**Background**

Rehabilitation hospitals need to get patients upright and stepping soon after a stroke or spinal injury, before they can stand. Today two or three therapists hold the patient and move the legs by hand. We want a tilt table gait rehabilitation robot: a powered table that raises a secured patient from lying to nearly standing while it moves the legs in a stepping pattern and loads the soles. The hospital runs the machine itself and pays for its repairs.

**Goals**

- Tilt from 0 to 80°, for patients up to 135 kg.
- Step at up to 80 steps a minute, with at least 20° of thigh movement.
- Lying surface adjustable from 620 mm or lower to 780 mm or higher, for transfers.
- Fit leg lengths over a 220 mm range, and feet 170 to 260 mm apart. Correct each foot by 10° in pitch and roll.
- Lay an upright patient flat within 15 s without mains power.
- A hospital technician can change a leg drive without taking the table apart.

**Constraints**

- 150 machines a year.
- Works within a floor area of 2.8 × 1.2 m, at every height and angle.
- Mass up to 310 kg; two people roll it between rooms.
- The body support holds 200 kg. One foot support holds the heaviest patient.
- Runs from one 220 V, 50 Hz, 10 A socket, to IEC 60601-1. Indoor use, wiped with disinfectant.
- The screen has a VESA 75 mounting.
- Selling price about €40,000, which leaves about €11,000 for parts and labour.
- The maker is a medium-sized medical equipment firm with machining, fabrication, finishing, upholstery and assembly. Regular suppliers cover castings, mouldings, forgings, springs, plating, electronics and drives.

# The design

**What the heaviest patient asks of each axis**

The patient weighs 135 kg × 9.81 = 1,325 N. I put the centre of mass 790 mm up the table from the tilt pivot and 255 mm in front of it. Three cases govern: lying flat, when tilt and lift work hardest; standing on one foot; and hanging in the harness, for which the brief asks 200 kg, or 1,960 N.

Upright, the weight moves in front of the pivot. It crosses over at atan(790/255) = 72°. The table's own weight puts the balance a few degrees higher. Above that the tilt drive must hold the table back, and gravity alone will not lower it.

**A base that lets the feet come down to the floor**

A closed rectangular base would stop the foot carriage above its 240 mm top. I leave the foot end open instead: the front cross member sits 550 mm behind the front castors, and the foot bar comes down between two legs. The safety edge beneath it ends about 25 mm above the floor, which saves some 215 mm of standing height. The patient's weight then falls about 316 mm behind the front castor posts.

The base is welded from 100 × 40 × 5 tube in S235. At 150 a year, sawn tube and a welding jig need no costly tooling.

**Lifting from very low**

With the pad at 560 mm, only 23 mm remain between the base and the lift frame. Telescopic columns do not fit there, and a scissor would start almost flat, with a poor lever. Two bell cranks, tied together between the base rails, keep a lever of 177 mm even at the bottom. That gives 6,000 N × 0.177 m = 1,060 N m. The load, with about 160 kg of frames (an estimate), is 295 kg × 9.81 × 0.31 m = 900 N m. The pad travels from 560 to 861 mm.

The price is that the table swings 219 mm lengthways. The floor area allows it.

**Tilting, and getting down without power**

A 10 kN self-locking actuator pushes on two spine plates between the patient's legs. Flat, its lever is 193 mm, so it gives 1,930 N m. The patient asks 1,325 N × 0.79 m = 1,046 N m; with the table's own weight I estimate 1,630.

A battery could lower the table, but it ages and would not help with a failed controller. I choose an actuator with a damped mechanical release, worked by cable from a red handle on the back frame. Its rod runs in 280 mm at 30 mm/s, in 9.3 s. Near upright, someone must first pull the table back.

The back section reclines 10° on a third actuator, with a 137 mm lever and 1,370 N m.

**Moving the thighs**

Bed actuators run at 5 to 9 mm/s. Stepping at 80 a minute peaks at 12.5° × 2π/1.5 s = 52°/s, or about 90 mm/s on a 100 mm lever, so the thighs need servos. Each has a 400 W motor at 3,000 rpm and an 80:1 strain wave reducer, giving 225°/s.

Taking the thigh as a tenth of body mass, and half of the lower leg as borne by the pedal, the torque is 13.5 kg × 9.81 × 0.19 m + 4 kg × 9.81 × 0.44 m = 42 N m, plus about 6 for acceleration. A raised thigh asks more on the flat table, because its cuff has then slid from 240 to 352 mm from the arm's axis: 42 N m × cos 25° × 352/240 = 56 N m, plus about 4 for the arm. The reducer is rated at 63 N m and peaks at 137.

Putting the drive on the patient's hip axis would place motors beside the pelvis, in the way of transfers. I keep the axis inside the table, 253 mm behind the hip. The cuff must then slide along the arm by 2 × 253 × tan 12.5° = 112 mm, so it rides on a profile rail with 130 mm of travel.

The arm is 20 mm 6061-T6, laser cut, with the rail's seat milled in one set-up. A moulded ABS guard encloses its rubber stops, with gaps of about 3 mm. Formed sheet would not hold those gaps, so this cover gets a mould.

**Feet that load and let go**

Each pedal hinges at the toes. Under a straight leg the heel stands on a polyurethane buffer. When the thigh rises, a spring lifts the heel 17°. With the patient's weight over one ankle, the buffer takes 1,325 × 160/290 = 731 N, less what the spring carries.

The worst case for the axle is standing on the ball of one foot, at the widest spacing. The weight then acts 123 mm outside the hub and bends the 16 mm axle with up to 1,325 N × 0.123 m = 163 N m; over a section modulus of 402 mm³ that is 405 MPa. S355 would yield, so the axle is toughened 42CrMo4.

Sliding sleeves set the feet 150 to 290 mm apart. Toothed plates lock pitch and roll, up to 15°. They have 72 teeth, for steps of 360°/72 = 5°; 48 teeth would step by 7.5° and pass over the 10° asked for. A smooth clamp would rely on friction under a standing patient.

**Leg length by hand**

Leg length is set once per patient, lying down. A fourth actuator would need another control channel, so a handwheel turns two self-locking screws through bevel gearboxes. Travel is 250 mm. This is where the cost aim decides the mechanism.

The carriage hangs on two 25 mm hollow rods. In the same ball-of-foot case each takes 1,325 N × 0.354 m / 2 = 235 N m, or 260 MPa at the threaded end just outside its cup. S235 tube would yield there, so the rods are hardened shafting.

**Holding the body**

Two webbing straps pass over a 25 mm stainless bar at the head end. Each stand-off takes 980 N × 0.089 m = 87 N m, or 83 MPa in 22 mm round bar. Side straps run to steel posts welded to the leg section, so the plastic covers carry no strap load.

The harness's loose ends are short, because a rising thigh cuff would catch one that hung to the knee. Each groin loop is about 730 mm round as drawn and lets out by some 70 mm, to 800. On anyone slimmer the ends grow longer as the straps are drawn tight, so the therapist must tuck them in before stepping; the instructions must say so.

**Covers, power and leads**

The large covers are vacuum formed ABS, because injection tools of that size cannot be paid back at 150 sets a year. The back cover is folded steel.

Mains reaches three medical supplies behind the backboard. The base, front link, lift frame, leg section and electrics chassis along the lead each have an earth screw. Either of two stop buttons opens both contactors and cuts all five drives. The 14 other leads enter by keyed plugs, so a technician cannot swap them. Leads cross the pivots with slack, or close to the pivot's axis. A safety edge under the foot bar stops the lift's lowering and the tilt's rising if it touches anything.

**Building and repairing it**

The welded frames are coated and bushed first. Then come links, lift frame, leg section, foot carriage and back section, then leads and covers, except the arm guards and the centre cover, which go on before the foot carriage. The thigh drives are built on the bench. The servo goes in last, through a 64 mm square opening in the side plate, and comes out the same way once the strap buckle, the side cover and, on the right, the handwheel are off. The stop button's lead has a 280 mm loop, so that cover can lie aside still wired.

A loose 10 mm ring lies between each drive's housing and the side plate; it goes in just before the drive. The reducer reaches 6 mm into the arm's guard, so without the ring it could only come out toward the patient, together with the arm, after the back section, the centre cover and the handwheel's shaft. With the servo out, the reducer unscrewed from the arm and the ring drawn out, reducer and housing move 10 mm outward, clear the guard by 4 mm and come out behind the table, once the leads there are pushed aside.

**Check against the brief**

The model that follows does not yet have the stronger castors and the longer recline lever asked for below. It must not be released before they are in it and the tests below are passed.

- Tilt 0 to 80° with 135 kg: met by calculation, 1,630 of 1,930 N m.
- Stepping: met, 25° of thigh movement for 20° asked; 52°/s needed, 225 available; a peak of about 60 N m needed, 137 available. The harness's loose ends must be tucked in first.
- Pad height: met, 560 to 861 mm for 620 to 780 asked.
- Leg length: met, 250 mm for 220 asked. Upright, the longest setting needs the lift up to 120 mm higher.
- Feet: met, 150 to 290 mm apart, which spans 170 to 260. Pitch and roll reach 15° each way in 5° steps, so 10° can be set. Teeth as fine as these may hold less than coarse ones, so they must be tested under a standing patient.
- Flat within 15 s: to be tested. The rod needs 9.3 s, but near upright the first pull may take 175 N (estimated).
- Leg drive exchange: met for the servo, to be tested for the reducer. With the loose ring drawn out, the reducer clears the arm's guard by 10 − 6 = 4 mm and comes out behind the table, with the back section in place. A trial exchange must show that the arm's screws can be reached from there; the key has 35 mm of room between spine plate and guard. The arm stays in its guard. To change the arm itself, the back section, the centre cover and the handwheel's shaft must still come off first.
- Floor area: met, within 2.6 × 1.05 m over all travel, where 2.8 × 1.2 m is allowed.
- Mass: met at 280 kg of 310, to be confirmed by weighing. Whether two people can roll it between rooms must be tried on the new castors.
- Body support 200 kg: met by calculation for the bar (980 N × 0.04 m, or 33 MPa) and its stand-offs (83 MPa), as 304 stainless yields at 190, to be proof tested; not yet worked out for the harness's seams and buckles; missed for the castors. With a 200 kg person upright, the front castors would carry about 165 kg each (an estimate), which is above their rating of 150. Stronger castors must replace all four. Their rating has still to be worked out, for this load on an uneven floor with the person leaning to one side, and so has the height by which larger wheels may raise the base.
- One-foot load: met by calculation for the axle, 405 MPa against a yield of at least 750; not yet shown for the rest of the foot support. The rods' supplier must confirm a core that yields well above 260 MPa, and the foot arm, ankle pins and toothed plates must be worked out, before the whole is proof tested.
- Supply: met, 780 W of 220 V × 10 A = 2,200 W. IEC 60601-1: to be tested.
- Disinfectant: not shown. The ABS covers, imitation leather and fabric straps must be tried with the hospital's own agents.
- VESA 75: met, four holes 75 mm apart each way.
- Price: not costed; parts and labour must be added up against the €11,000 before release. Welded tube, formed covers, standard actuators and the handwheel serve it.

The present castors are short of margin in daily use too: each front castor carries about 140 kg of its rated 150 with the heaviest patient upright, and each rear one about as much when that patient sits at the head of the flat table (estimates), so an uneven floor or a patient leaning to one side could overload one. At its top the lift carries frames and patient 190 mm further back than drawn, which adds 295 kg × 190/1,840/2 = 15 kg to each rear castor and overloads it; the new ones must be rated for this too. The recline drive has almost no reserve if that patient sits near the head end: 0.85 m from the hinge, the patient asks 1,126 of its 1,370 N m, and the section's own weight and the jolt of sitting down take the rest. It needs a longer lever, and so more stroke, and its hold must then be proof tested there, with that jolt.

A weak spot stays open: the thighs have no brake, so without power the legs settle onto rubber stops. The hospital must be asked whether they may; if not, the servos need brakes. Only an empty arm should stay up: it asks about 4 N m (an estimate), which I expect the reducer's own friction to hold. This is to be tested.

design.py (build123d, millimetres) builds the pieces and their assembly, and ends with product, the parts list, where each made piece names the folder of its shop programs. Its other words: bodies: what moves as one, the first standing still; joins: how the copies of a body hold; joints: a tree, each at 0 in the pose drawn; stops: copies that meet at the end of a range; loops: pins that close a linkage; couples: gears, screws, belts and cables; springs: their two ends; cables: drawn only; order: each copy with the way it comes from, and how far; show: about six seconds of the product at work; slings: cloth or cord fast to two bodies; carries: the load of its use; yearly: how many are made in a year; spec: the ratings, loads, sizes and flows of such a product; drives: what moves each axis; tools: tool points with their payload. Part 1 of 5:

FILE: design.py
"""Robotic tilt table with powered stepping, drawn upright at 80 degrees.

x runs across the table, y along the base toward its head end, z up. On the table, u runs from the
tilt pivot toward the head, and n out of the table toward the patient.
"""

import math
from collections import defaultdict
from functools import cache

from build123d import *


# ---------------------------------------------------------------- sizes: stock and pivots
WALL = 4  # of the frame tubes
BASE_WALL = 5  # of the base tubes and the mid beam
BOSS_D, WELD_GAP = 26, 0.2  # holes for the welded pivot bosses, and how much thinner these are
TAPPED_BOSS_L, BUSH_BOSS_L = 44, 37
PIVOT_D, BUSH_D, BUSH_L, BUSH_FLANGE = 16, 18, 12, 1
MAIN_PIVOT_D, MAIN_BUSH_D, MAIN_BUSH_L, MAIN_BUSH_FLANGE = 20, 23, 16.5, 1.5
MAIN_BOSS_D, MAIN_BOSS_L = 40, 36
SHOULDER, SHOULDER_SEAT = 40, 20  # what a pivot's shoulder screw stands out, and what lies in its reamed seat
LINK_SHOULDER = 15
TILT_NUT_D, TILT_NUT_L = 32, 24
PLAY = 0.5  # along each pivot, on either side
EDGE_BREAK = 0.3  # cut edges that a hand meets are broken so much, by chamfer mill or tumbler
PRESS = 0.02  # holes for dowels and pegs are reamed so much under size
LUG_T, LUG_W, LUG_ROOT, LUG_REACH, LUG_X = 8, 30, 48, 32, 20.5  # forks for the actuators' eyes
PIN_HOLE = 12.3  # for the actuators' 12 mm pins
RIVET_D, RIVET_HOLE, RIVET_INSET = 4, 4.2, 11  # cap rivets in straps
BAND_T, PILE, LOOP_WIRE, LOOP_PITCH = 3, 0.5, 5, 20  # padded hook-and-loop bands, their pile, and the wire loops that they are drawn tight through
EYE_W, ACTUATOR_ROD, ACTUATOR_TUBE = 32, 30, 50
ACTUATOR_CASE = (22, 102, 70)  # from the rear pin to each end of the gear case, and its width
ACTUATORS = {"Lift": (6000, 460, 275, 9), "Tilt": (10000, 465, 285, 6), "Recline": (10000, 276, 26, 5)}  # N, length drawn in, stroke, mm/s
ACTUATOR_NOSE = (40, 25)  # from the front pin to the tube's end collar, and its length
RELEASE_BOSS = (-42, 114)  # where the pull cable leaves the tilt actuator's quick release: beside its axis, and from its rear pin

# ---------------------------------------------------------------- base
BASE_W, BASE_H, BASE_TOP = 40, 100, 240
BASE_Z = BASE_TOP - BASE_H / 2
POST_X, WHEELBASE = 375, 1840
POST_D, POST_L, POST_FOOT = 50, 120, 125
COPE_START = 16  # from a post's axis to the tips of the tube that meets it
INSERT_FLANGE, INSERT_L = 6, 30
CROSS_Y, RAIL_X = 550, 240  # upright and fully raised, the foot bar's safety edge passes a finger clear of the front member
WHEEL_D, WHEEL_W, WHEEL_GAP, TRAIL = 100, 22, 28, 40
CASTOR_TURN = -53
INLET_X, INLET_Z = -150, 178
INLET_BOX, INLET_EAR, INLET_T = (110, 56, 50), 18, 1.5
INLET_SCREW_X, INLET_STUD = INLET_BOX[0] / 2 + 11, (-36, 8)
CLIP_RISE, CLIP_SCREW, CLIP_LEGS = 10.3, 14.5, 1.8  # P-clip 16: to its loop's middle, from there to its screw, and under the head
BASE_CLIPS_Y, BEAM_CLIP_X, LOW_CLIP = (1030, 1350, 1670), 113, 16
ARM_CLIPS, RAIL_CLIPS_Y = (-90, -220), (465, 760)  # screws on the left front link, from its pivot, and under the left lift rail
BOND_X = 90  # the earth screws that bond one frame to the next

# ---------------------------------------------------------------- lift
LINK_Y, LINK_Z, LINK_X = (880, 1600), 298, 200
ARM, ARM_RISE, ARM_W, ARM_H, ARM_END = 310, 25, 30, 50, 32
LIFT_RANGE = (-26, 48)  # of the arms: 302 mm of height
CRANK, CRANK_ANGLE, CRANK_T = 226, 126, 15  # the angle is from the arm
TORQUE_TUBE_AT, SQUARE = (-110, -107), 40
BRACKET_T = 12
TIE_W, TIE_H, TIE_END = 30, 40, 32
TIE_BEAM_Y, TIE_BEAM_W, TIE_BEAM_H = 1228, 50, 30
BOSS_FACE_X = LINK_X + 25  # outer face of the links' pivot bosses
CRANK_BOSS_X = LINK_X - (ARM_W - CRANK_T) / 2  # the crank pins' bosses pass down between the base rails
TIE_X = CRANK_BOSS_X - SHOULDER / 2 - TAPPED_BOSS_L / 2  # inside the cranks, a hand clear of the base rails
TIE_Y = [y - CRANK * math.cos(math.radians(CRANK_ANGLE - ARM_RISE)) for y in LINK_Y]
TIE_Z = LINK_Z - CRANK * math.sin(math.radians(CRANK_ANGLE - ARM_RISE))
LIFT_FRONT_PIN, KEY_HOLE = (TIE_BEAM_Y + TIE_BEAM_W / 2 + LUG_REACH, TIE_Z), 25
FRAME_W, FRAME_H = 40, 60
FRAME_X = LINK_X - SHOULDER / 2 - TAPPED_BOSS_L / 2
FRAME_FRONT, FRAME_REAR = 405, 1360
FRAME_Z = LINK_Z + ARM * math.sin(math.radians(ARM_RISE))
FRAME_PIN_Y = [y - ARM * math.cos(math.radians(ARM_RISE)) for y in LINK_Y]
CRADLE_Y, DROP, BRACE_REACH = 940, 129, 94
CRADLE_TOP = FRAME_Z - FRAME_H / 2 - DROP
TILT_BRACKET_T = SHOULDER_SEAT
CRADLE_PIN = (45, 20)  # the tilt actuator's rear pin, from the middle of the cradle's top

# ---------------------------------------------------------------- leg section, in x, u and n
TILT_Y, TILT_Z, TILT = 430, 530, 80
CHEEK_X, CHEEK_T, CHEEK_INSET = 200, 8, 4  # inner face of the cheeks
CHEEK_FACE = CHEEK_X + CHEEK_T
COVER_W, COVER_WALL, COVER_EDGE, DRAFT = 90, 2.5, 7, 3
COVER_X, SPOT_FACE_D, SPOT_FACE = CHEEK_X + 0.5, 24, 0.5  # the side covers' rims, and their seats on the pillars
COVER_FOOT, COVER_HEAD, COVER_FRONT, COVER_BACK = -130, 612, 110, -55
COVER_PILLARS, STRAP_ANCHOR = [(50, -25), (280, 10)], (570, 35)
ANCHOR_POST_D, ANCHOR_SPIGOT = 22, 16  # holds the side straps close to the back's hinge, and the cover's head end
STOP_AT, STOP_HOLE, STOP_SEAT = (355, 5), 22.5, 36  # a 22 mm stop button, IEC 60947-5-1, in each side cover, by the patient's hands
LOOM_HOLE, LOOM_HOLE_D, GROMMET_BORE = (428, 22), 40, 32  # a finished lead's plug passes the cheek beside the other leads
PILLAR_D = 12
LOW_BEAM, MID_BEAM = (30, 55), (400, -26)
SPINE_X, SPINE_T, PIN_BOSS_L = 34.5, 10, 13
TILT_PIN, RECLINE_PIN = (208, 73), (570, -72)  # levers of 193 and 137 with the table flat
TRAY_W, TRAY_U, TRAY_FRONT, TRAY_DEPTH = 396, (-10, 500), 108, 30  # the centre cover
WINDOW_X, WINDOW_U, WINDOW_DEPTH, WINDOW_R = (48, 160), (62, 466), 20, 32
TRAY_SCREWS = [(150, LOW_BEAM[0]), (178, MID_BEAM[0])]
REST_H, ARM_STOP_H = 25, 10  # rubber buffers

# ---------------------------------------------------------------- thigh drives
HIP, THIGH_RANGE = (520, 2), 25
THIGH_STOP, TAIL_W, TAIL_R, TAIL_L, STOP_BAR_W = 26, 30, 65, 79, 20  # at this angle an arm's tail lies along -n and meets its buffer
STOP_BAR = (HIP[0] - TAIL_W / 2 - ARM_STOP_H - STOP_BAR_W / 2, HIP[1] - TAIL_R)
THIGH_X, THIGH_T, THIGH_HUB_R = 90, 20, 44
HORN_R, HORN_ANGLES = (150, 176), (-16, 28)  # an arc on the arm, which fills its guard's mouth at every angle; degrees from -u toward n
GUARD_WALL, GUARD_GAP, GUARD_SIDE_GAP = 3, 3, 2  # no gap between guard and arm takes a child's finger
GUARD_LIP, GUARD_END, GUARD_LAP = 12, -113, 6  # the angles at which its rim starts and ends, and how far its sides reach over the horn
GUARD_EAR_T, GUARD_SCREW_X, GUARD_HOLE = 4, 22, 5.5
GUARD_FILLET, GUARD_CORNER = GUARD_WALL / 2, 3  # inside radii where its walls meet, and at its rim's corner; outside they are one wall more
GUARD_DRAW, GUARD_DRAFT = 13, 0.6  # its pocket opens so far from n toward u, and widens that way
REDUCER_D, REDUCER_BODY, REDUCER_FLANGE, REDUCER_PCD = 115, 90, 9, 102  # size 25 strain wave unit
REDUCER_OUT, REDUCER_DEPTH, REDUCER_IN = 21, 27.5, 33.5
OUTPUT_PCD, INPUT_PCD, INPUT_BORE, INPUT_D = 57, 35.5, 29, 42
SEAT_X = THIGH_X + THIGH_T / 2 + REDUCER_OUT
DRIVE_RING_T = 10  # a loose ring beside the cheek: with it drawn out, the reducer moves off the arm and clear of the guard
HOUSING_L, WEB = CHEEK_X - DRIVE_RING_T - SEAT_X, (44, 52)
HOUSING_SCREWS = (0, 60, 180, 240, 300)  # degrees from u
SERVO_SQUARE, SERVO_PILOT, SERVO_PCD, SERVO_L, SERVO_SHAFT = 60, 50, 70, 108, 14  # 60 mm servo flange
HUB_D, HUB_NECK, HUB_FLANGE, HUB_L, HUB_GAP, HUB_SCREW_Z, KEY = 48, 26, 6, 19, 1, 6, 5
DRIVE_PIN_L, DRIVE_PIN_THREAD, DRIVE_BUSH_D = 10, 3.6, 7  # pin and bush coupling from servo to reducer
CUFF_AT, SLIDE_H, CARRIAGE_L = (-240, 108), 16, 42  # from the hip axis
SLIDE_RANGE, PATIENT_HIP_N = (-130, 0), 255  # the patient's hip lies in front of the arm's, so a rising thigh draws its cuff toward the knee
SLIDE_AT_STEP = -round(2 * (PATIENT_HIP_N - HIP[1]) * math.tan(math.radians(THIGH_RANGE / 2)))
SLIDE_L = SLIDE_RANGE[1] - SLIDE_RANGE[0] + CARRIAGE_L
SLIDE_AT = (CUFF_AT[0] + sum(SLIDE_RANGE) / 2, CUFF_AT[1])
STOP_PIN_D = 5
RISER_W, RISER_L, RISER_H = 35, 30, 34  # brings the cuff's floor level with pad and heel, so that the knee is not bent backward
ANCHOR_D, ANCHOR_L, ANCHOR_NECK, ANCHOR_X = 6, 40, 3, 27  # necked pins for the spring that draws an empty cuff back to its start
RISER_NOSE = 22  # reaches toward the knee, for the spring's pin
ANCHORS = ((CUFF_AT[0] - RISER_L / 2 - RISER_NOSE + 7, CUFF_AT[1] + SLIDE_H + 10), (-146, 100))  # on the riser, then on the arm, a finger clear of the guard
ANCHOR_ROOT = ANCHOR_X + ANCHOR_NECK - ANCHOR_L
RETURN_D, RETURN_WIRE, RETURN_COILS, RETURN_FREE = 16, 1.3, 54, 72  # 8 to 27 N
RETURN_L = round(math.dist(*ANCHORS) - ANCHOR_D - RETURN_WIRE, 1)
CUFF_W, CUFF_FLAT, CUFF_R, CUFF_SIDE = 75, 40, 52, 48  # inside of the band: the flats at its back and sides, and its corners
CUFF_T, CUFF_WRAP, LINER_T, LINER_WRAP = 3, 45, 6, 70  # the steel cradle and its foam reach so many degrees up each side
HOME_X, HOME_H = 117.5, 26  # the home switch senses the arm through the guard's wall, from 5.5 away

# ---------------------------------------------------------------- leg length
ROD_D, ROD_WALL, ROD_N, ROD_SLOT = 25, 4, 66, 28
BLOCK_H, BLOCK_W, BLOCK_L, BLOCK_WING, BLOCK_HOLES = 26, 76, 67, 42, (50, 54)  # SC25 block
ROD_X = CHEEK_FACE + BLOCK_H
LENGTH_RANGE, LEAD = (-120, 130), 3  # 727 to 977 from the soles to the back's hinge
FOOT_U, SOCKET_FLOOR = -478, 4  # top of the foot bar
ROD_U = (FOOT_U + SOCKET_FLOOR, 250)
BLOCK_U = (-83, ROD_U[1] + LENGTH_RANGE[0] - BLOCK_L / 2)
NUT_H, WHEEL_U, GEARBOX, GEARBOX_SCREW, HEX = 20, 476, 52, 18, 10
HANDWHEEL_X, HANDWHEEL_D = -293, 100
HEX_SHAFT_X = (HANDWHEEL_X - 22, CHEEK_FACE + GEARBOX + 12)

# ---------------------------------------------------------------- foot carriage and pedals
FOOT_BAR_T, FOOT_BAR_N = 15, (42, 122)
SOCKET_D, SOCKET_L, FOOT_BOLT_HOLE = 38, 32, 22  # loose cups take the bending at the rods' ends, and find their place before the bolts are tightened
TONGUE_X, TONGUE_N = 60, 214  # the foot bar's tongue braces the fin
EDGE_PLATE_T, EDGE_PROUD = 2, 8  # the safety edge covers the foot bar's underside, and stands out behind it and at its ends
EDGE_H, EDGE_KNEE = (26, 10), 86  # its depth under the bolts, and from the bar's front edge on; it tapers from this n
EDGE_POCKET, EDGE_SCREWS = (38, 14), [(180, 82), (60, 82), (35, 180)]  # for the bolts' heads, and its screws in x and n
FIN_T, FIN_RING, HANGER_T, HANGER_SLOT = 15, 27, 8, 70
HANGER_STEM, HANGER_EDGE, HANGER_SCREWS = 20, -300, [(216, -272), (120, -183), (14, -128)]
AXLE, AXLE_D = (-340, 470), 16
FOOT_HUB_D, FOOT_HUB_L = 40, 44
PEDAL_D, PEDAL_L, SIDE_BAR_T, SIDE_BAR_H = 25, 173, 12, 25
PEDAL_X = FOOT_HUB_L / 2 + PLAY + BUSH_FLANGE + PEDAL_L / 2
AXLE_L = 2 * (PEDAL_X + PEDAL_L / 2 + BUSH_FLANGE + PLAY)
HEEL_N, HEEL_D, SPRING_N, SPRING_TOP_U = 180, 18, 143, -135
SPRING_D, SPRING_WIRE, SPRING_COILS, SPRING_FREE, HOOK_HOLE = 36, 3.5, 22, 81, 10  # 60 to 255 N; inside its half loops it is 99 long when free, and 129 to 225 at work
SPRING_LOOP_D = 22  # its ends are drawn in to loops of this mean diameter
SPRING_GRADE = "EN 10270-1 DH"  # of the heel and cuff springs, which work at every step
EYE_DROP, STOP_PEG_DROP, STOP_PEG_D, STOP_PEG_X = 30, 48, 10, 34  # a side bar's spring eye and stop peg lie so far under it, and the peg meets its buffer so far beside it
SPRING_L = SPRING_TOP_U - AXLE[0] + EYE_DROP - SIDE_BAR_H - SPRING_WIRE
PEDAL_RANGE = 17  # the heel rises so far from the loaded stance, in which the sole is square to the table
PEDAL_STOP_X, HEEL_REST_U = 49, AXLE[0] - HEEL_D / 2 - REST_H  # the seats of the buffers on which the heel rods stand
PEG_RAISED = (Pos(AXLE) * Rot(0, 0, PEDAL_RANGE) * Pos(-STOP_PEG_DROP, SPRING_N - AXLE[1])).position
PEDAL_BUFFER_D, PEDAL_BUFFER_H = 25, 30  # catches a pedal that flies up when the foot slips off
UPPER_STOP = (round(PEG_RAISED.X + STOP_PEG_D / 2 + PEDAL_BUFFER_H, 1), SPRING_N)  # the seat of the buffer that ends the heel's rise
SIDE_BAR_SCREWS_N = (265, 290)
SPACING = 35  # each foot slides so far either way: 150 to 290 between them
SLIDER_D, SLIDER_L, HEEL_SLEEVE_D, HEEL_SLEEVE_L = 33, 78, 26, 30
SLIDER_BUSH_D, SLIDER_BUSH_L = 28, 20
LEVER_BOSS_D, LEVER_BOSS_L = 14, 18
SIDE_BAR_X = -SPACING - (SLIDER_L + SIDE_BAR_T) / 2  # from a pedal's middle
CROSS_PIN_D = 4  # in the heel rods
FOOT_ARM_D, FOOT_ARM_R, FOOT_ARM_U = 18, 27, -396
ANKLE, FOOT_TILT = (-344, 310), 15  # where the axes of pitch and roll cross, and their range
TOOTH_D, TOOTH_T, PEG_D, PEG_L, PEG_PITCH = 40, 6, 6, 4, 20  # toothed plates that lock both axes
ANKLE_PIN_D, ANKLE_PIN_L, ANKLE_PIN_HEAD = 14, 32, (20, 2.5)  # these carry the foot, and the levers' studs only pull
CLAMP_WASHER_D, CLAMP_WASHER_T = 23, 4  # DIN 6340, M8: carries a lever's collar or a screw's head across a wide hole
FORK_T, FORK_GAP, FORK_U, ANKLE_LUG_T = 12, 66, (-36, 21), 10
FORK_X = -ANKLE_LUG_T / 2 - 2 * TOOTH_T  # inner face of the fork's web
FORK_END, FORK_FLOAT, ROLL_STOP = FORK_GAP / 2 + FORK_T, 5, 28  # the float lets the teeth part; the stop pin lies under the axis
SOLE_U, SOLE_N, SOLE_W, SOLE_T = -272, (176, 454), 130, 3
WING_N, WING_H = (228, 385), 48
FOOT_STRAP_R, FOOT_STRAP_LEAN, FOOT_STRAP_TOP = 40, 20, (SOLE_U + 112, 314)
FOOT_LOOP, FOOT_RIVET, FOOT_RIVET_PITCH, TAB_T = 67, 97, 40, 1.5  # the loop and the rivets lie so far under the strap's top
FOOT_RIVETS = [tuple((Pos(FOOT_STRAP_TOP) * Rot(0, 0, FOOT_STRAP_LEAN) * Pos(-FOOT_RIVET, s * FOOT_RIVET_PITCH / 2)).position)[:2] for s in (-1, 1)]  # in u and n
HEEL_STRAP_W, HEEL_STRAP_R, HEEL_STRAP_AT = 42, 45, (SOLE_U + 25, 188)

# ---------------------------------------------------------------- back section
HINGE, RECLINE = (585, 82), 10
BACK_N, BACK_X, BACK_U = 112, 170, (555, 1500)  # front face, middle and ends of the rails
BACK_BEAMS_U = (850, 1440)
PAD_U, PAD_W, PAD_SHOULDER = (465, 1585), 590, (1270, 228)  # the sides lean in from this u to this x
PLY_T, FOAM_T, SKIN_T, PAD_EDGE, WRAP = 18, 35, 1, 20, 20
PAD_FRONT = BACK_N + PLY_T + FOAM_T + SKIN_T
PAD_SCREWS_U = (650, 1020, 1300)
BOARD_FOOT, BOARD_TONGUE = 550, (175, 525)  # the plywood ends so near the hinge that its gap to the side covers stays under 8
BAR, BAR_D, BAR_L = (1620, 156), 25, 384
STANDOFF_D, STANDOFF_R, STANDOFF_BEND, STANDOFF_FOOT, STANDOFF_SCREWS_U = 22, 35, 65, 1340, (1355, 1380)
RAIL_END_T, STANDOFF_PLAY, STANDOFF_HOLE = 12, 2.5, 12  # the stand-offs go in with this play all round, and are then screwed to the rails' rear walls
STANDOFF_N = BACK_N - FRAME_H + WALL + STANDOFF_D / 2
STANDOFF_TIP = (BAR[1] - STANDOFF_N - STANDOFF_R * (1 - math.cos(math.radians(STANDOFF_BEND)))) / math.sin(math.radians(STANDOFF_BEND))
STANDOFF_RUN = BAR[0] - STANDOFF_FOOT - STANDOFF_R * math.sin(math.radians(STANDOFF_BEND)) - STANDOFF_TIP * math.cos(math.radians(STANDOFF_BEND))
RELEASE_U, RELEASE_SCREWS, RELEASE_FOOT = 1150, (32, 162), 4  # the handle that frees the tilt, on the left back rail
RELEASE_BOW, RELEASE_CABLE = (20, 140, 62), (5, -84, 20)  # the bow's width, length and height, and where the pull cable leaves it
SHELL_T, SHELL_START, SHELL_L, SHELL_SLOPE = 2, (756, -47), 754, 5.3  # the back cover
SHELL_HALF, SHELL_BRIM = 130, 182  # reclined on the flat table, it passes between the lift rails and the link arms
SHELL_SCREWS_U, SHELL_STUD = (790, 1060, 1325), (0, 330)
GLAND_PLATE_U, GLAND_PLATE_T, GLAND_AT = 762, 3, (100, -18)  # where the leads enter the back section
SOCKET_THREAD, SOCKET_CODES = {"Power": 20, "Signal": 16}, {"Power": "ABCDE", "Signal": "ABCDEFGHJ"}  # no plug fits another's socket
SOCKETS = {  # size, code, and place in x and n, with 19 or more between the plugs' rings
    "lift": ("Power", "A", (58, -18)), "tilt": ("Power", "B", (58, 24)), "recline": ("Power", "C", (0, 68)), "left servo": ("Power", "D", (100, 24)), "right servo": ("Power", "E", (-100, 24)),
    "left encoder": ("Signal", "A", (120, 68)), "right encoder": ("Signal", "B", (-120, 68)), "left stop": ("Signal", "C", (80, 68)), "right stop": ("Signal", "D", (-80, 68)),
    "left home": ("Signal", "E", (40, 68)), "right home": ("Signal", "F", (-40, 68)), "screen": ("Signal", "G", (-100, -18)), "handset": ("Signal", "H", (-58, -18)), "safety edge": ("Signal", "J", (-58, 24)),
}
CHASSIS_T, CHASSIS_W, CHASSIS_U = 4, 290, (855, 1455)
CHASSIS_N = BACK_N - SQUARE - CHASSIS_T  # the face that carries the electrics
CHASSIS_SCREWS = [(x, u) for x in (-137, 137) for u in (865, BACK_BEAMS_U[1])]
BOARD, BOARD_T, BOARD_HOLES, BOARD_AT, BOARD_RISE = (100, 110), 1.6, (90, 100), (70, 942), 10
SUPPLY_48_AT, SUPPLY_24_AT, SUPPLY_12_AT, CONTROL_BOX_AT = (-63, 1335), (68, 1308), (-72, 1150), (66, 1046)
DRIVERS_AT, CONTACTORS_AT, TERMINALS_AT = [(-64, 928), (-64, 1008)], [(96, 1137), (30, 1137)], (-44, 1074)
BOARD_PLUGS = {"supply": (-26, 44), "first coil": (-6, 44), "second coil": (11, 44), "control box": (28, 44), "drivers": (42, 0), "screen": (26, -44),
               "right stop": (42, -24), "left stop": (8, -44), "right home": (-8, -44), "left home": (-25, -44)}

# ---------------------------------------------------------------- harness, as it is worn
WEB_W, WEB_T = 50, 2
CHEST_N, BELT_U, BELT_W, BELT_R, BELT_T, BELT_GAP = 365, (770, 930), 370, 49, 5, 30
BELT_LAP = (100, 260)  # the belt's halves reach so far past the spine, and overlap on hook-and-loop by 90 to 570: chests of 800 to 1,350
STRAP_X, STRAP_U, BUCKLE_U = 130, (1045, 585), 920  # the straps lie flat on the chest between the first two
SHOULDER_BLADE = (1170, 220)  # where the straps pass behind the shoulders
GROIN_AT, GROIN_L, GROIN_TURN, GROIN_T, GROIN_R = (103, 575), 220, 47, 4, 46
GROIN_BAR, GROIN_GAP, GROIN_SLANT, GROIN_END = 8, 16, {-1: 21, 1: 13}, 90  # the loose ends hang down, so they cross their adjusters' bars aslant, and stop above the raised cuffs
BUCKLE_BAR_D, BUCKLE_BAR_X, BELT_BAR_X, BELT_STRAP_W, LEAD_IN = 4, 40, 29.5, 38, 12  # a strap's origin lies LEAD_IN before its bar
ANCHOR_FACE, CAM_BED = COVER_X + COVER_W + 0.5, 8  # under a cam buckle, and from there to its webbing
HIP_STRAP_AT, CHEST_STRAP_AT = (108, 614), (116, 848)  # where the side straps start, in x and u
SIDE_KNEES, SIDE_R = ((190, CHEST_N + WEB_T), (ANCHOR_FACE + CAM_BED, 150)), 30  # they turn round the body and round the pad's edge, in x and n

# ---------------------------------------------------------------- screen
MAST_D, MAST_Y, MAST_Z, MAST_PLATE_T = 42, 150, (145, 950), 6
MAST_X = -POST_X - BASE_W / 2 - MAST_PLATE_T - MAST_D / 2
BOLT_SLEEVE_D, BOLT_SLEEVE_WALL = 12, 1.5  # keep the post's bolts from crushing the leg
MAST_BOLTS = [(dy, dz) for dy in (-42, 42) for dz in (-25, 25)]
SCREEN, SCREEN_GLASS, SCREEN_LEAN, SCREEN_SHIFT = (310, 245, 40), (246, 185), 23, 30
SCREEN_HINGE_Z, SCREEN_REACH, VESA, VESA_T, RING_Z = 926, 52, 75, 3, 620
SCREEN_LEANS, SCREEN_STOP = (20, 50), 28  # at these leans the ears' slots meet a pin this far under the hinge; at the first, the screen stays above the raised foot bar
HANDSET_X = -104  # the handset sticks to the screen plate, behind the screen

X, Y, Z = Vector(1, 0, 0), Vector(0, 1, 0), Vector(0, 0, 1)
LOW, HIGH = (Align.CENTER, Align.CENTER, Align.MIN), (Align.CENTER, Align.CENTER, Align.MAX)
SIDES = (-1, 1)  # the patient's right, then left


# ---------------------------------------------------------------- shapes that many pieces start from
def polar(radius, degrees):
    return radius * math.cos(math.radians(degrees)), radius * math.sin(math.radians(degrees))


def at(point, axis=Z, x_dir=None):
    """A place whose z runs along axis."""
    return Location(Plane(Vector(point), x_dir=x_dir, z_dir=axis))


def outline(*corners):
    """A polygon of (x, y) corners; (x, y, r) is a rounded one."""
    with BuildSketch() as shape:
        Polygon(*[c[:2] for c in corners], align=None)
        for x, y, r in (c for c in corners if len(c) == 3):
            fillet(shape.vertices().sort_by_distance((x, y, 0))[0], r)
    return shape.sketch


def sector(radius, start, end):
    """A slice of a disc about the origin, between two angles from -x toward y."""
    with BuildSketch() as shape:
        with BuildLine():
            rim = CenterArc((0, 0), radius, 180 - end, end - start)
            Polyline(rim @ 1, (0, 0), rim @ 0)
        make_face()
    return shape.sketch


def both_sides(*corners):
    """The outline of these corners and their mirror images in the y axis."""
    return outline(*corners, *[(-c[0], *c[1:]) for c in reversed(corners)])


def plate(shape, thickness):
    with BuildPart() as part:
        extrude(shape, amount=thickness / 2, dir=Z, both=True)
    return part.part


def box_tube(w, h, start, end, wall=WALL):
    """Rectangular tube along x, w wide along y and h high."""
    with BuildPart() as tube:
        with BuildSketch(Plane.YZ.offset(start)):
            RectangleRounded(w, h, wall + 2)
            RectangleRounded(w - 2 * wall, h - 2 * wall, 2, mode=Mode.SUBTRACT)
        extrude(amount=end - start)
    return tube.part


def round_tube(d, bore, length):
    with BuildPart() as tube:
        Cylinder(d / 2, length, align=LOW)
        if bore:
            Hole(bore / 2)
    return tube.part


def turned(*profile):
    """A solid of revolution about z, from (diameter, z) points."""
    with BuildPart() as part:
        with BuildSketch(Plane.XZ):
            Polygon(*[(d / 2, z) for d, z in profile], align=None)
        revolve(axis=Axis.Z)
    return part.part


def bush_shape(d, bore, length, lead_in=0.5):
    """A turned sleeve with all four edges chamfered."""
    c = 2 * lead_in
    return turned((bore + c, 0), (d - c, 0), (d, lead_in), (d, length - lead_in), (d - c, length), (bore + c, length), (bore, length - lead_in), (bore, lead_in))


def drill(d, depth, points, into=-Z):
    """Holes in the part being built, from these points on its face."""
    for point in points:
        add(Solid.make_cylinder(d / 2, depth, Plane(Vector(point), z_dir=into)), mode=Mode.SUBTRACT)


def allowance(angle, radius, t):
    """The length of flat that a bend takes up."""
    return math.radians(abs(angle)) * (radius + t * (0.38 if radius <= t else 0.43 if radius <= 3 * t else 0.5))


def bend_frame(a, b, angle, radius, t):
    """A bend's axis, the flat's run straight across it, and the move that it gives its flange."""
    a, line = Vector(a), (Vector(b) - Vector(a)).normalized()
    run = Z.cross(line) * allowance(angle, radius, t)
    axis = Axis(a - run / 2 + Z * (t + radius if angle > 0 else -radius), line * math.copysign(1, angle))
    return axis, run, Pos(axis.position) * Location((0, 0, 0), tuple(axis.direction), abs(angle)) * Pos(-axis.position - run)


def folded(blank, t, bends, base=(0, 0)):
    """Sheet from z = 0 to t, folded about each (from, to, angle, radius); the flange lies left of its line, which the blank's edges may cross aslant."""
    zones = []
    for a, b, angle, radius in bends:
        axis, run, move = bend_frame(a, b, angle, radius, t)
        edge = blank.edges().sort_by_distance(Vector(a))[0] % 0.5
        zones.append((Vector(a), Vector(b), edge * (run.dot(run) / edge.dot(run)), run, abs(angle), axis, move))
    flats = blank.cut(*[Face(Wire.make_polygon([a - edge / 2, b - edge / 2, b + edge / 2, a + edge / 2])) for a, b, edge, *_ in zones]).faces()

    def grow(point, place):
        flat = next(f for f in flats if f.is_inside(point))
        yield Solid.extrude(flat, Z * t).moved(place)
        for a, b, edge, run, angle, axis, move in zones:
            beyond = edge / 2 + run.normalized() * 0.05
            if flat.is_inside((a + b) / 2 - beyond):
                p, q, drift, steps = a - edge / 2, b - edge / 2, edge - run, 3 + int(angle / 15)
                section = Wire.make_polygon([p, q, q + Z * t, p + Z * t])
                if drift.length < 0.001:
                    yield Solid.revolve(Face(section), angle, axis).moved(place)
                else:
                    yield Solid.make_loft([section.rotate(axis, angle * k / steps).translate(drift * k / steps) for k in range(steps + 1)]).moved(place)
                yield from grow((a + b) / 2 + beyond, place * move)

    first, *rest = grow(Vector(base), Location())
    return first.fuse(*rest).clean()


def strip(path, width, t, back=(), holes=(), riveted=False):
    """Blank, thickness, bends and base point of a strip that follows path along x, and back along -x.

    Each is straight lengths and (angle, radius) or (angle, radius, slant) bends. With riveted, the path's end has two rivet holes.
    """
    ends, bends = [], []
    for s, parts in ((1, path), (-1, back)):
        x = 0
        for part in parts:
            if isinstance(part, tuple):
                angle, radius, slant = (*part, 0)[:3]
                part, lean = allowance(angle, radius, t) / math.cos(math.radians(slant)), math.tan(math.radians(slant)) * width / 2
                bends.append(((s * (x + part / 2 + lean), s * width / 2), (s * (x + part / 2 - lean), -s * width / 2), angle, radius))
            x += part
        ends.append(s * x)
    with BuildSketch() as blank:
        add(outline((ends[1], -width / 2), (ends[0], -width / 2), (ends[0], width / 2), (ends[1], width / 2)))
        for point in [*holes, *end_rivets(ends[0], width) * riveted]:
            with Locations(point):
                Circle(RIVET_HOLE / 2, mode=Mode.SUBTRACT)
    return blank.sketch, t, bends, (0 if back else path[0] / 2, 0)


def end_rivets(end, width):
    return [(end - RIVET_INSET, s * (width / 2 - RIVET_INSET)) for s in SIDES]


def strip_end(blank, t, bends, _):
    """The places of the rivets in a strip's end, once it is folded."""
    place, box = Location(), blank.bounding_box()
    for a, b, angle, radius in bends:
        if a[0] + b[0] > 0:
            place *= bend_frame(a, b, angle, radius, t)[2]
    return [place * Pos(point) for point in end_rivets(box.max.X, box.size.Y)]


def turn_back(r, t, way=1, pile=0):
    """Webbing goes round a bar and lies down on itself: that path, and how far from the bar it ends."""
    cosine, sine = polar(1, 45)
    slope = ((r + t / 2) * (1 + cosine) - t - pile - 1.5 * t * (1 - cosine)) / sine
    return [(225 * way, r), slope, (-45 * way, t)], (r + 2 * t) * sine + slope * cosine


def bent_rod(d, path):
    """Round bar that starts along x and bends toward y; the path is straight lengths and (angle, radius) bends."""
    with BuildPart() as rod:
        with BuildLine():
            point, heading = Vector(), X
            for part in path:
                leg = JernArc(point, heading, part[1], part[0]) if isinstance(part, tuple) else Line(point, point + heading * part)
                point, heading = leg @ 1, leg % 1
        with BuildSketch(Plane.YZ):
            Circle(d / 2)
        sweep()
    return rod.part


# ---------------------------------------------------------------- pivot bosses and lugs
def make_tapped_boss():
    """The screw's shoulder bears in the seat at z = 0, so that its neck is not bent."""
    d, length = BOSS_D - WELD_GAP, TAPPED_BOSS_L
    return turned((PIVOT_D + 1, 0), (d - 1, 0), (d, 0.5), (d, length - 0.5), (d - 1, length), (13, length), (12, length - 0.5), (12, SHOULDER_SEAT), (PIVOT_D, SHOULDER_SEAT), (PIVOT_D, 0.5))  # M12


def make_tilt_nut():
    """Welded behind a tilt bracket"""
    return bush_shape(TILT_NUT_D, 16, TILT_NUT_L)  # M16


def make_bush_boss():
    return bush_shape(BOSS_D - WELD_GAP, BUSH_D, BUSH_BOSS_L)


def make_tilt_boss():
    return bush_shape(MAIN_BOSS_D - WELD_GAP, MAIN_BUSH_D, MAIN_BOSS_L)


def make_pin_boss():
    """Carries an actuator's pin from a spine plate right up to the eye."""
    return round_tube(BOSS_D, PIN_HOLE, PIN_BOSS_L)


def lug(reach, width, thickness, hole):
    """A round-nosed lug with its hole at the origin and its root at y = -reach."""
    with BuildPart() as part:
        with BuildSketch(Plane.XY.offset(-thickness / 2)):
            Rectangle(width, reach, align=(Align.CENTER, Align.MAX))
            Circle(width / 2)
        extrude(amount=thickness)
        Hole(hole / 2)
    return part.part


def make_actuator_lug():
    return lug(LUG_REACH, LUG_W, LUG_T, PIN_HOLE)


def make_wide_lug():
    """Its root spans a 60 mm tube from wall to wall."""
    with BuildPart() as part:
        add(make_actuator_lug())
        add(plate(both_sides((LUG_ROOT / 2, -LUG_REACH), (LUG_ROOT / 2, 4 - LUG_REACH), (LUG_W / 2, -8)), LUG_T))
    return part.part


# ---------------------------------------------------------------- base
def make_base_leg():
    """From a front castor post to the mitre with the front member."""
    with BuildPart() as leg:
        add(box_tube(BASE_W, BASE_H, COPE_START, CROSS_Y + BASE_W, BASE_WALL))
        split(bisect_by=Plane((CROSS_Y, 0, 0), z_dir=(-1, 1, 0)))
        Hole(POST_D / 2)
    return leg.part


def make_screen_leg():
    """The right leg, which carries the screen post."""
    with BuildPart() as leg:
        add(make_base_leg())
        drill(BOLT_SLEEVE_D + WELD_GAP, BASE_W, [(MAST_Y + dy, BASE_W / 2, dz) for dy, dz in MAST_BOLTS], -Y)
    return leg.part


def make_bolt_sleeve():
    return round_tube(BOLT_SLEEVE_D, BOLT_SLEEVE_D - 2 * BOLT_SLEEVE_WALL, BASE_W)


def make_front_member():
    with BuildPart() as member:
        add(box_tube(BASE_W, BASE_H, -POST_X - BASE_W, POST_X + BASE_W, BASE_WALL))
        for s in SIDES:
            split(bisect_by=Plane((s * POST_X, 0, 0), z_dir=(-s, 1, 0)))
        drill(5, BASE_WALL, [(BOND_X, BASE_W / 2, 0)], -Y)  # earth screw, M5
    return member.part


def make_rear_member():
    with BuildPart() as member:
        add(box_tube(BASE_W, BASE_H, COPE_START - POST_X, POST_X - COPE_START, BASE_WALL))
        with GridLocations(2 * POST_X, 1, 2, 1):
            Hole(POST_D / 2)
        drill(5, BASE_WALL, [(INLET_X + dx, BASE_W / 2, INLET_Z - BASE_Z) for dx in (-INLET_SCREW_X, -35, INLET_SCREW_X)], -Y)  # inlet box and earth stud, M5
    return member.part


def make_base_rail():
    with BuildPart() as rail:
        add(box_tube(BASE_W, BASE_H, CROSS_Y + BASE_W / 2, WHEELBASE - BASE_W / 2, BASE_WALL))
        drill(5, BASE_WALL, [(y, -BASE_W / 2, 0) for y in BASE_CLIPS_Y], Y)  # cable clips, M5
    return rail.part


def make_castor_post():
    return round_tube(POST_D, POST_D - 2 * WALL, POST_L)


def make_castor_insert():
    spigot = POST_D - 2 * WALL - 0.4
    return turned((13, 0), (POST_D - 1, 0), (POST_D, 0.5), (POST_D, INSERT_FLANGE), (spigot, INSERT_FLANGE), (spigot, INSERT_L - 1), (spigot - 2, INSERT_L), (12, INSERT_L), (12, 0.5))  # M12 castor stem


def make_link_bracket():
    return lug(LINK_Z - BASE_TOP, 50, BRACKET_T, BUSH_D)


def inlet_box_sheet():
    """A hat with two end walls, which covers the mains inlet's tabs."""
    (length, width, depth), t = INLET_BOX, INLET_T
    bend, x, y = allowance(90, t, t), length / 2 - 2 * t, width / 2 - 2 * t
    knee = x + bend + depth - 4 * t  # where an ear's bend starts
    with BuildSketch() as blank:
        Rectangle(2 * (knee + bend + INLET_EAR), 2 * y - 2)
        Rectangle(2 * x - 2, 2 * (y + bend + depth - 2 * t))
        with Locations((15, 0)):
            RectangleRounded(47.5, 27.5, 1, mode=Mode.SUBTRACT)  # IEC 60320 C14 snap-in cut-out
        with GridLocations(2 * (knee + bend + INLET_SCREW_X - length / 2 - t), 1, 2, 1):
            Circle(2.75, mode=Mode.SUBTRACT)
        with Locations((-25, -y - bend - 22)):
            Circle(8.1, mode=Mode.SUBTRACT)  # M16 gland
        with Locations(INLET_STUD):
            Circle(2.25, mode=Mode.SUBTRACT)  # earth stud
    ears = [((s * (knee + bend / 2), s * (y - 1)), (s * (knee + bend / 2), s * (1 - y)), -90, t) for s in SIDES]
    ends = [((s * (x + bend / 2), s * (y - 1)), (s * (x + bend / 2), s * (1 - y)), 90, t) for s in SIDES]
    walls = [((s * (1 - x), s * (y + bend / 2)), (s * (x - 1), s * (y + bend / 2)), 90, t) for s in SIDES]
    return blank.sketch, t, ears + ends + walls, (-30, 0)


def make_inlet_box():
    return folded(*inlet_box_sheet())


# ---------------------------------------------------------------- lift links, drawn level with the pivot at the origin
CRANK_PIN = polar(CRANK, 180 + CRANK_ANGLE)


def make_link_arm():
    with BuildPart() as arm:
        add(box_tube(ARM_H, ARM_W, -ARM - ARM_END, ARM_END))
        with Locations((0, 0), (-ARM, 0)):
            Hole(BOSS_D / 2)
        drill(5, WALL, [(x, -8, ARM_W / 2) for x in ARM_CLIPS])  # cable clips, M5
    return arm.part


def make_crank_plate():
    (px, py), top = CRANK_PIN, -ARM_H / 2
    with BuildPart() as crank:
        add(plate(outline((-10, top), (-262, top), (-138, -140, 30), (px + 14, py - 32, 24), (px + 34, py + 14, 24), (-40, -92, 20)), CRANK_T))
        add(plate(outline((-85, -45, 4), (-170, -45, 4), (-125, -75, 4)), CRANK_T), mode=Mode.SUBTRACT)
        with Locations(CRANK_PIN):
            Hole(BOSS_D / 2)
    return crank.part


def make_torque_tube():
    with BuildPart() as tube:
        add(box_tube(SQUARE, SQUARE, CRANK_T / 2 - LINK_X, LINK_X - CRANK_T / 2))
        drill(4, WALL, [(BOND_X, -SQUARE / 2, 0)], Y)  # earth screw, M4
    return tube.part


def make_tie_bar():
    pitch = LINK_Y[1] - LINK_Y[0]
    with BuildPart() as bar:
        add(box_tube(TIE_H, TIE_W, -TIE_END, pitch + TIE_END))
        with Locations((0, 0), (pitch, 0)):
            Hole(BOSS_D / 2)
    return bar.part


def make_left_tie_bar():
    with BuildPart() as bar:
        add(make_tie_bar())
        with Locations((LIFT_FRONT_PIN[0] - TIE_Y[0], 0)):
            Hole(KEY_HOLE / 2)  # lets a key through to the lift actuator's pin
    return bar.part


def make_tie_beam():
    return box_tube(TIE_BEAM_W, TIE_BEAM_H, TIE_W / 2 - TIE_X, TIE_X - TIE_W / 2)


# ---------------------------------------------------------------- lift frame
def make_lift_rail():
    with BuildPart() as rail:
        add(box_tube(FRAME_H, FRAME_W, FRAME_FRONT, FRAME_REAR))
        with Locations(*[(y, 0) for y in FRAME_PIN_Y]):
            Hole(BOSS_D / 2)
        drill(6, WALL, [(TILT_Y + MID_BEAM[0], FRAME_H / 2, 0)], -Y)  # rubber buffer, M6, only ever pressed
        drill(5, WALL, [(y, -FRAME_H / 2, 0) for y in RAIL_CLIPS_Y], Y)  # cable clips, M5
    return rail.part


def bonded_beam(half):
    with BuildPart() as beam:
        add(box_tube(FRAME_H, FRAME_W, -half, half))
        drill(4, WALL, [(BOND_X, 0, -FRAME_W / 2)], Z)  # earth screw, M4
    return beam.part


def make_lift_beam():
    """Across the front of the lift frame, and under its drop posts as the tilt actuator's cradle."""
    return bonded_beam(FRAME_X + FRAME_W / 2)


def make_cradle_lug():
    """Sits on the cradle's top and rear face; the pin is at the origin"""
    (back, up), r = CRADLE_PIN, LUG_W / 2
    front, rear, foot = WALL + 2 - FRAME_H / 2 - back, FRAME_H / 2 - back, WALL + 2 - FRAME_W - up
    with BuildPart() as part:
        add(plate(outline((front, -up), (rear, -up), (rear, foot), (rear + 8, foot), (r, -r, 20), (r, r, r - 1), (-r, r, r - 1), (-r - 4, 4 - up, 6), (front, 4 - up)), LUG_T))
        Hole(PIN_HOLE / 2)
    return part.part


def make_drop_post():
    return box_tube(FRAME_H, FRAME_W, 0, DROP)


def make_drop_brace():
    half = BRACE_REACH / math.sqrt(2)
    with BuildPart() as brace:
        add(box_tube(SQUARE, SQUARE, -half - SQUARE, half + SQUARE))
        for s in SIDES:
            split(bisect_by=Plane((s * half, 0, 0), z_dir=(-s, 1, 0)))
    return brace.part


def make_tilt_bracket():
    foot = FRAME_Z - FRAME_H / 2 + 12 - TILT_Z
    with BuildPart() as bracket:
        add(plate(outline((-24, foot, 5), (80, foot, 5), (80, foot + 40, 20), (16, 24, 23), (-24, 24, 23)), TILT_BRACKET_T))
        Hole(MAIN_PIVOT_D / 2)
    return bracket.part


# ---------------------------------------------------------------- leg section
def side_outline(inset):
    """The leg section from the side, in u and n."""
    foot, head, front, back = COVER_FOOT + inset, COVER_HEAD - inset, COVER_FRONT - inset, COVER_BACK + inset
    lean = inset * math.tan(math.radians(16))
    return outline((foot, front, 13 - inset), (foot, 19 + 2 * lean, 20 - inset), (-12 + lean, back, 40 - inset), (head, back, 70 - inset), (head, front, 30 - inset))


BLOCK_SCREWS = [(u + a * BLOCK_HOLES[0] / 2, ROD_N + b * BLOCK_HOLES[1] / 2) for u in BLOCK_U for a in SIDES for b in SIDES]
GEARBOX_SCREWS = [(WHEEL_U + s * GEARBOX_SCREW, ROD_N + s * GEARBOX_SCREW) for s in SIDES]
DRIVE_SCREWS = [(HIP[0] + du, HIP[1] + dn) for du, dn in (polar(REDUCER_PCD / 2, a) for a in HOUSING_SCREWS)]


def make_cheek():
    with BuildPart() as cheek:
        add(plate(side_outline(CHEEK_INSET), CHEEK_T))
        with BuildSketch():
            Circle(MAIN_BOSS_D / 2)
            with Locations(HINGE):
                Circle(BOSS_D / 2)
            with Locations(HIP):
                RectangleRounded(SERVO_SQUARE + 4, SERVO_SQUARE + 4, 4)
            with Locations((WHEEL_U, ROD_N)):
                Circle(8)
            with Locations(LOOM_HOLE):
                Circle(LOOM_HOLE_D / 2)
            with Locations(TILT_PIN):  # lets a key through to the actuator's pin
                Circle(11)
            with Locations(*DRIVE_SCREWS):
                Circle(3.3)
            with Locations(*BLOCK_SCREWS, *GEARBOX_SCREWS):
                Circle(3)  # M6
        extrude(amount=CHEEK_T, both=True, mode=Mode.SUBTRACT)
    return cheek.part


def make_low_beam():
    with BuildPart() as beam:
        add(bonded_beam(CHEEK_X))
        drill(5, WALL, [(BEAM_CLIP_X + CLIP_SCREW, LOW_CLIP, -FRAME_W / 2)], Z)  # cable clip, M5
    return beam.part


def make_mid_beam():
    with BuildPart() as beam:
        add(box_tube(SQUARE, SQUARE, -CHEEK_X, CHEEK_X, BASE_WALL))
        drill(6, BASE_WALL, [(s * THIGH_X, 0, SQUARE / 2) for s in SIDES])  # arm stops, M6, only ever pressed
        drill(3, BASE_WALL, [(s * (HOME_X + 4), dy, SQUARE / 2) for s in SIDES for dy in (-5.5, 5.5)])  # home switches, M3
        drill(5, BASE_WALL, [(s * (BEAM_CLIP_X - CLIP_SCREW), 0, -SQUARE / 2) for s in SIDES], Z)  # cable clips, M5
        drill(5, BASE_WALL, [(s * THIGH_X + way * GUARD_SCREW_X, -SQUARE / 2, 0) for s in SIDES for way in SIDES], Y)  # arm guards, M5
    return beam.part


def make_spine_plate():
    """Takes both actuators' pins and the arms' stop bar, between the patient's legs."""
    root, seat, bar, (tu, tn), (ru, rn) = LOW_BEAM[0] + FRAME_H / 2, MID_BEAM[1] + SQUARE / 2, STOP_BAR[1] + STOP_BAR_W / 2, TILT_PIN, RECLINE_PIN
    with BuildPart() as spine:
        add(plate(outline((root, LOW_BEAM[1] - 15), (180, 24, 60), (340, seat, 60), (432, seat, 8), (462, bar, 10), (508, bar, 20), (ru - 16, rn - 19, 30), (ru + 17, rn - 19, 16), (ru + 17, rn + 8, 20),
                          (498, 50, 40), (400, 72, 100), (tu, tn + 24, 100), (root, LOW_BEAM[1] + 15)), SPINE_T))
        with Locations(TILT_PIN, RECLINE_PIN):
            Hole(PIN_HOLE / 2)
    return spine.part


def make_stop_bar():
    """Across the spine plates; a buffer at each end catches a thigh arm that runs past its range"""
    with BuildPart() as bar:
        Box(2 * THIGH_X + THIGH_T, STOP_BAR_W, STOP_BAR_W)
        drill(6, STOP_BAR_W, [(s * THIGH_X, STOP_BAR_W / 2, 0) for s in SIDES], -Y)  # M6
    return bar.part


def pillar(length):
    with BuildPart() as part:
        Cylinder(PILLAR_D / 2, length, align=LOW)
        drill(5, 14, [(0, 0, length)])  # M5
    return part.part

def make_side_pillar():
    return pillar(COVER_X + COVER_W - COVER_WALL + SPOT_FACE - CHEEK_FACE)


def anchor_post_body():
    """Its spigot stands through the side cover, so that the cam buckle is bolted on steel."""
    seat, end = COVER_X + COVER_W - COVER_WALL + SPOT_FACE - CHEEK_FACE, ANCHOR_FACE - CHEEK_FACE
    return turned((0, 0), (ANCHOR_POST_D - 1, 0), (ANCHOR_POST_D, 0.5), (ANCHOR_POST_D, seat), (ANCHOR_SPIGOT, seat), (ANCHOR_SPIGOT, end - 0.3), (ANCHOR_SPIGOT - 0.6, end), (0, end))


def make_anchor_post():
    with BuildPart() as post:
        add(anchor_post_body())
        drill(8, 20, [(0, 0, ANCHOR_FACE - CHEEK_FACE)])  # M8
    return post.part


def make_short_pillar():
    return pillar(TRAY_FRONT - COVER_WALL - LOW_BEAM[1] - FRAME_W / 2)


def make_long_pillar():
    return pillar(TRAY_FRONT - COVER_WALL - MID_BEAM[1] - SQUARE / 2)


@cache
def side_cover_body(inset):
    with BuildPart() as body:
        extrude(side_outline(inset), amount=COVER_W - inset, dir=Z, taper=DRAFT)
        fillet(body.faces().sort_by(Axis.Z)[-1].edges(), COVER_EDGE - inset)
    return body.part


def make_left_cover():
    with BuildPart() as cover:
        add(side_cover_body(0))
        add(side_cover_body(COVER_WALL), mode=Mode.SUBTRACT)
        with BuildSketch(Plane.YZ.offset(COVER_FOOT)):  # the guide rod passes here
            with Locations((ROD_N, 0)):
                SlotCenterToCenter(2 * (ROD_X - COVER_X), ROD_SLOT, rotation=90)
        extrude(amount=8, both=True, mode=Mode.SUBTRACT)
        for d, depth, points in ((SPOT_FACE_D, SPOT_FACE, [*COVER_PILLARS, STRAP_ANCHOR]), (5.5, COVER_WALL, COVER_PILLARS), (ANCHOR_SPIGOT + 1, COVER_WALL, [STRAP_ANCHOR]),
                                 (STOP_SEAT, SPOT_FACE, [STOP_AT]), (STOP_HOLE, COVER_WALL, [STOP_AT])):
            drill(d, depth, [(u, n, COVER_W - COVER_WALL) for u, n in points], Z)
    return cover.part


def make_right_cover():
    with BuildPart() as cover:
        add(make_left_cover().mirror(Plane.XY))
        drill(14, COVER_WALL, [(WHEEL_U, ROD_N, -COVER_W)], Z)  # handwheel shaft
    return cover.part


def window_outline(grow):
    with BuildSketch() as windows:
        with Locations(*[(s * sum(WINDOW_X) / 2, sum(WINDOW_U) / 2) for s in SIDES]):
            RectangleRounded(WINDOW_X[1] - WINDOW_X[0] + 2 * grow, WINDOW_U[1] - WINDOW_U[0] + 2 * grow, WINDOW_R + grow)
    return windows.sketch


@cache
def centre_cover_body(inset):
    """A shallow tray with a well for each thigh arm."""
    top = TRAY_DEPTH - inset
    with BuildPart() as body:
        with BuildSketch():
            with Locations((0, sum(TRAY_U) / 2)):
                RectangleRounded(TRAY_W - 2 * inset, TRAY_U[1] - TRAY_U[0] - 2 * inset, 18 - inset)
        extrude(amount=top, taper=DRAFT)
        for window in window_outline(inset).faces():
            extrude(window.moved(Pos(0, 0, top)), amount=WINDOW_DEPTH, dir=-Z, taper=DRAFT, mode=Mode.SUBTRACT)
        fillet(body.faces().sort_by(Axis.Z)[-1].edges(), 9 - inset)
    return body.part


WINDOW_LIP = 7


def make_centre_cover():
    with BuildPart() as cover:
        add(centre_cover_body(0))
        add(centre_cover_body(COVER_WALL), mode=Mode.SUBTRACT)
        extrude(window_outline(-WINDOW_LIP), amount=TRAY_DEPTH, dir=Z, mode=Mode.SUBTRACT)
        drill(5.5, COVER_WALL, [(s * x, u, TRAY_DEPTH) for s in SIDES for x, u in TRAY_SCREWS])
    return cover.part


# ---------------------------------------------------------------- thigh drive
def circle_of(diameter, count, z, start=0):
    return [(*polar(diameter / 2, start + 360 * k / count), z) for k in range(count)]


def drive_housing_body():
    """The reducer's seat is at z = 0, the servo's pilot in the web, and the loose ring at the far end."""
    d, bore = REDUCER_D, REDUCER_BODY
    return turned((bore + 1, 0), (d - 1, 0), (d, 0.5), (d, HOUSING_L - 0.5), (d - 1, HOUSING_L), (bore + 1, HOUSING_L), (bore, HOUSING_L - 0.5), (bore, WEB[1]),
                  (SERVO_PILOT + 1, WEB[1]), (SERVO_PILOT, WEB[1] - 0.5), (SERVO_PILOT, WEB[0]), (bore, WEB[0]), (bore, 0.5))


def make_drive_housing():
    with BuildPart() as housing:
        add(drive_housing_body())
        drill(4, 12, circle_of(REDUCER_PCD, 12, 0), Z)  # M4
        drill(6, 16, circle_of(REDUCER_PCD, 6, HOUSING_L))  # M6
        drill(5, WEB[1] - WEB[0], circle_of(SERVO_PCD, 4, WEB[1], 45))  # M5
    return housing.part


def make_drive_ring():
    """Lies loose between the housing and the cheek, and is drawn out to change the reducer"""
    with BuildPart() as ring:
        add(bush_shape(REDUCER_D, REDUCER_BODY, DRIVE_RING_T))
        drill(6.6, DRIVE_RING_T, circle_of(REDUCER_PCD, 6, DRIVE_RING_T))
    return ring.part


def input_hub_body():
    """Sits on the servo's shaft, with its neck, from z = 0, well clear inside the reducer's hollow input."""
    neck = HUB_L - HUB_FLANGE
    return turned((SERVO_SHAFT, 0), (HUB_NECK - 1, 0), (HUB_NECK, 0.5), (HUB_NECK, neck), (HUB_D, neck), (HUB_D, HUB_L - 0.5), (HUB_D - 1, HUB_L), (SERVO_SHAFT + 1, HUB_L), (SERVO_SHAFT, HUB_L - 0.5))


KEYWAY_TO = SERVO_SHAFT / 2 + 2.3  # DIN 6885


def make_input_hub():
    with BuildPart() as hub:
        add(input_hub_body())
        Box(KEYWAY_TO, KEY, HUB_L, align=(Align.MIN, Align.CENTER, Align.MIN), mode=Mode.SUBTRACT)
        drill(DRIVE_BUSH_D, HUB_FLANGE, circle_of(INPUT_PCD, 6, HUB_L))
        drill(4, HUB_NECK / 2, [(0, HUB_NECK / 2, HUB_SCREW_Z)], -Y)  # set screw, M4
    return hub.part


SLIDE_SCREWS = [SLIDE_AT[0] + k * 40 for k in (-1.5, -0.5, 0.5, 1.5)]
SLIDE_STOPS = [SLIDE_AT[0] + s * (SLIDE_L + STOP_PIN_D) / 2 for s in SIDES]


def make_thigh_arm():
    """Its goose neck stays a finger's width, 25, from the handwheel's shaft and the window's end. The heel lies on one rubber stop, and the tail meets another."""
    tip, top, heel, horn = SLIDE_STOPS[0] - 8.5, SLIDE_AT[1], MID_BEAM[1] + SQUARE / 2 + ARM_STOP_H - HIP[1], -HORN_R[0] - GUARD_LAP
    with BuildPart() as arm:
        with BuildSketch(Plane.XY.offset(-THIGH_T / 2)) as shape:
            Circle(THIGH_HUB_R)
            add(outline((0, 0), (-24, 34), (-54, 6, 25), (-77, 8, 30), (-124, 42, 30), (-136, top, 8), (tip, top, 5), (tip, top - 18, 5), (horn, top - 36),
                        (horn, heel), (-101, heel, 16), (-84, -26, 15), (0, -32)))
            add(sector(HORN_R[1], *HORN_ANGLES) - sector(HORN_R[0], -90, 90))
            fillet(shape.vertices().sort_by_distance((horn, top - 36))[0], 8)
            with Locations(Rot(0, 0, THIGH_STOP)):
                add(both_sides((TAIL_W / 2, -TAIL_L, 5), (TAIL_W / 2, 0)))
        extrude(amount=THIGH_T)
        Hole(19)  # clears the reducer's hollow shaft
        drill(4.5, THIGH_T, circle_of(OUTPUT_PCD, 12, THIGH_T / 2))
        drill(ANCHOR_D, THIGH_T, [(*ANCHORS[1], THIGH_T / 2)])
        drill(3, 10, [(du, top, 0) for du in SLIDE_SCREWS], -Y)  # M3
        drill(STOP_PIN_D - PRESS, 10, [(du, top, 0) for du in SLIDE_STOPS], -Y)
    return arm.part


GUARD_BEAM, GUARD_BAR = Vector(MID_BEAM) - Vector(HIP), Vector(STOP_BAR) - Vector(HIP)
GUARD_SCREWS = [GUARD_BEAM + (-SQUARE / 2, 0, s * GUARD_SCREW_X) for s in SIDES]


def guard_room(grow):
    """What the arm sweeps, and its gap."""
    tail, floor = TAIL_L + 1 + GUARD_GAP + grow, GUARD_BEAM.Y - SQUARE / 2 + GUARD_WALL - grow
    with BuildSketch() as room:
        add(sector(HORN_R[1] + GUARD_GAP + grow, HORN_ANGLES[0] - 2 - math.degrees(grow / HORN_R[0]), HORN_ANGLES[1]))
        fillet(room.vertices().sort_by(Axis.Y)[0], GUARD_CORNER + grow)
        add(sector(tail, GUARD_END, 0))
        add(outline((0, 0), (GUARD_BEAM.X, 0), (GUARD_BEAM.X, floor), (GUARD_BEAM.X + SQUARE / 2, floor), polar(tail, 240)))
    return room.sketch
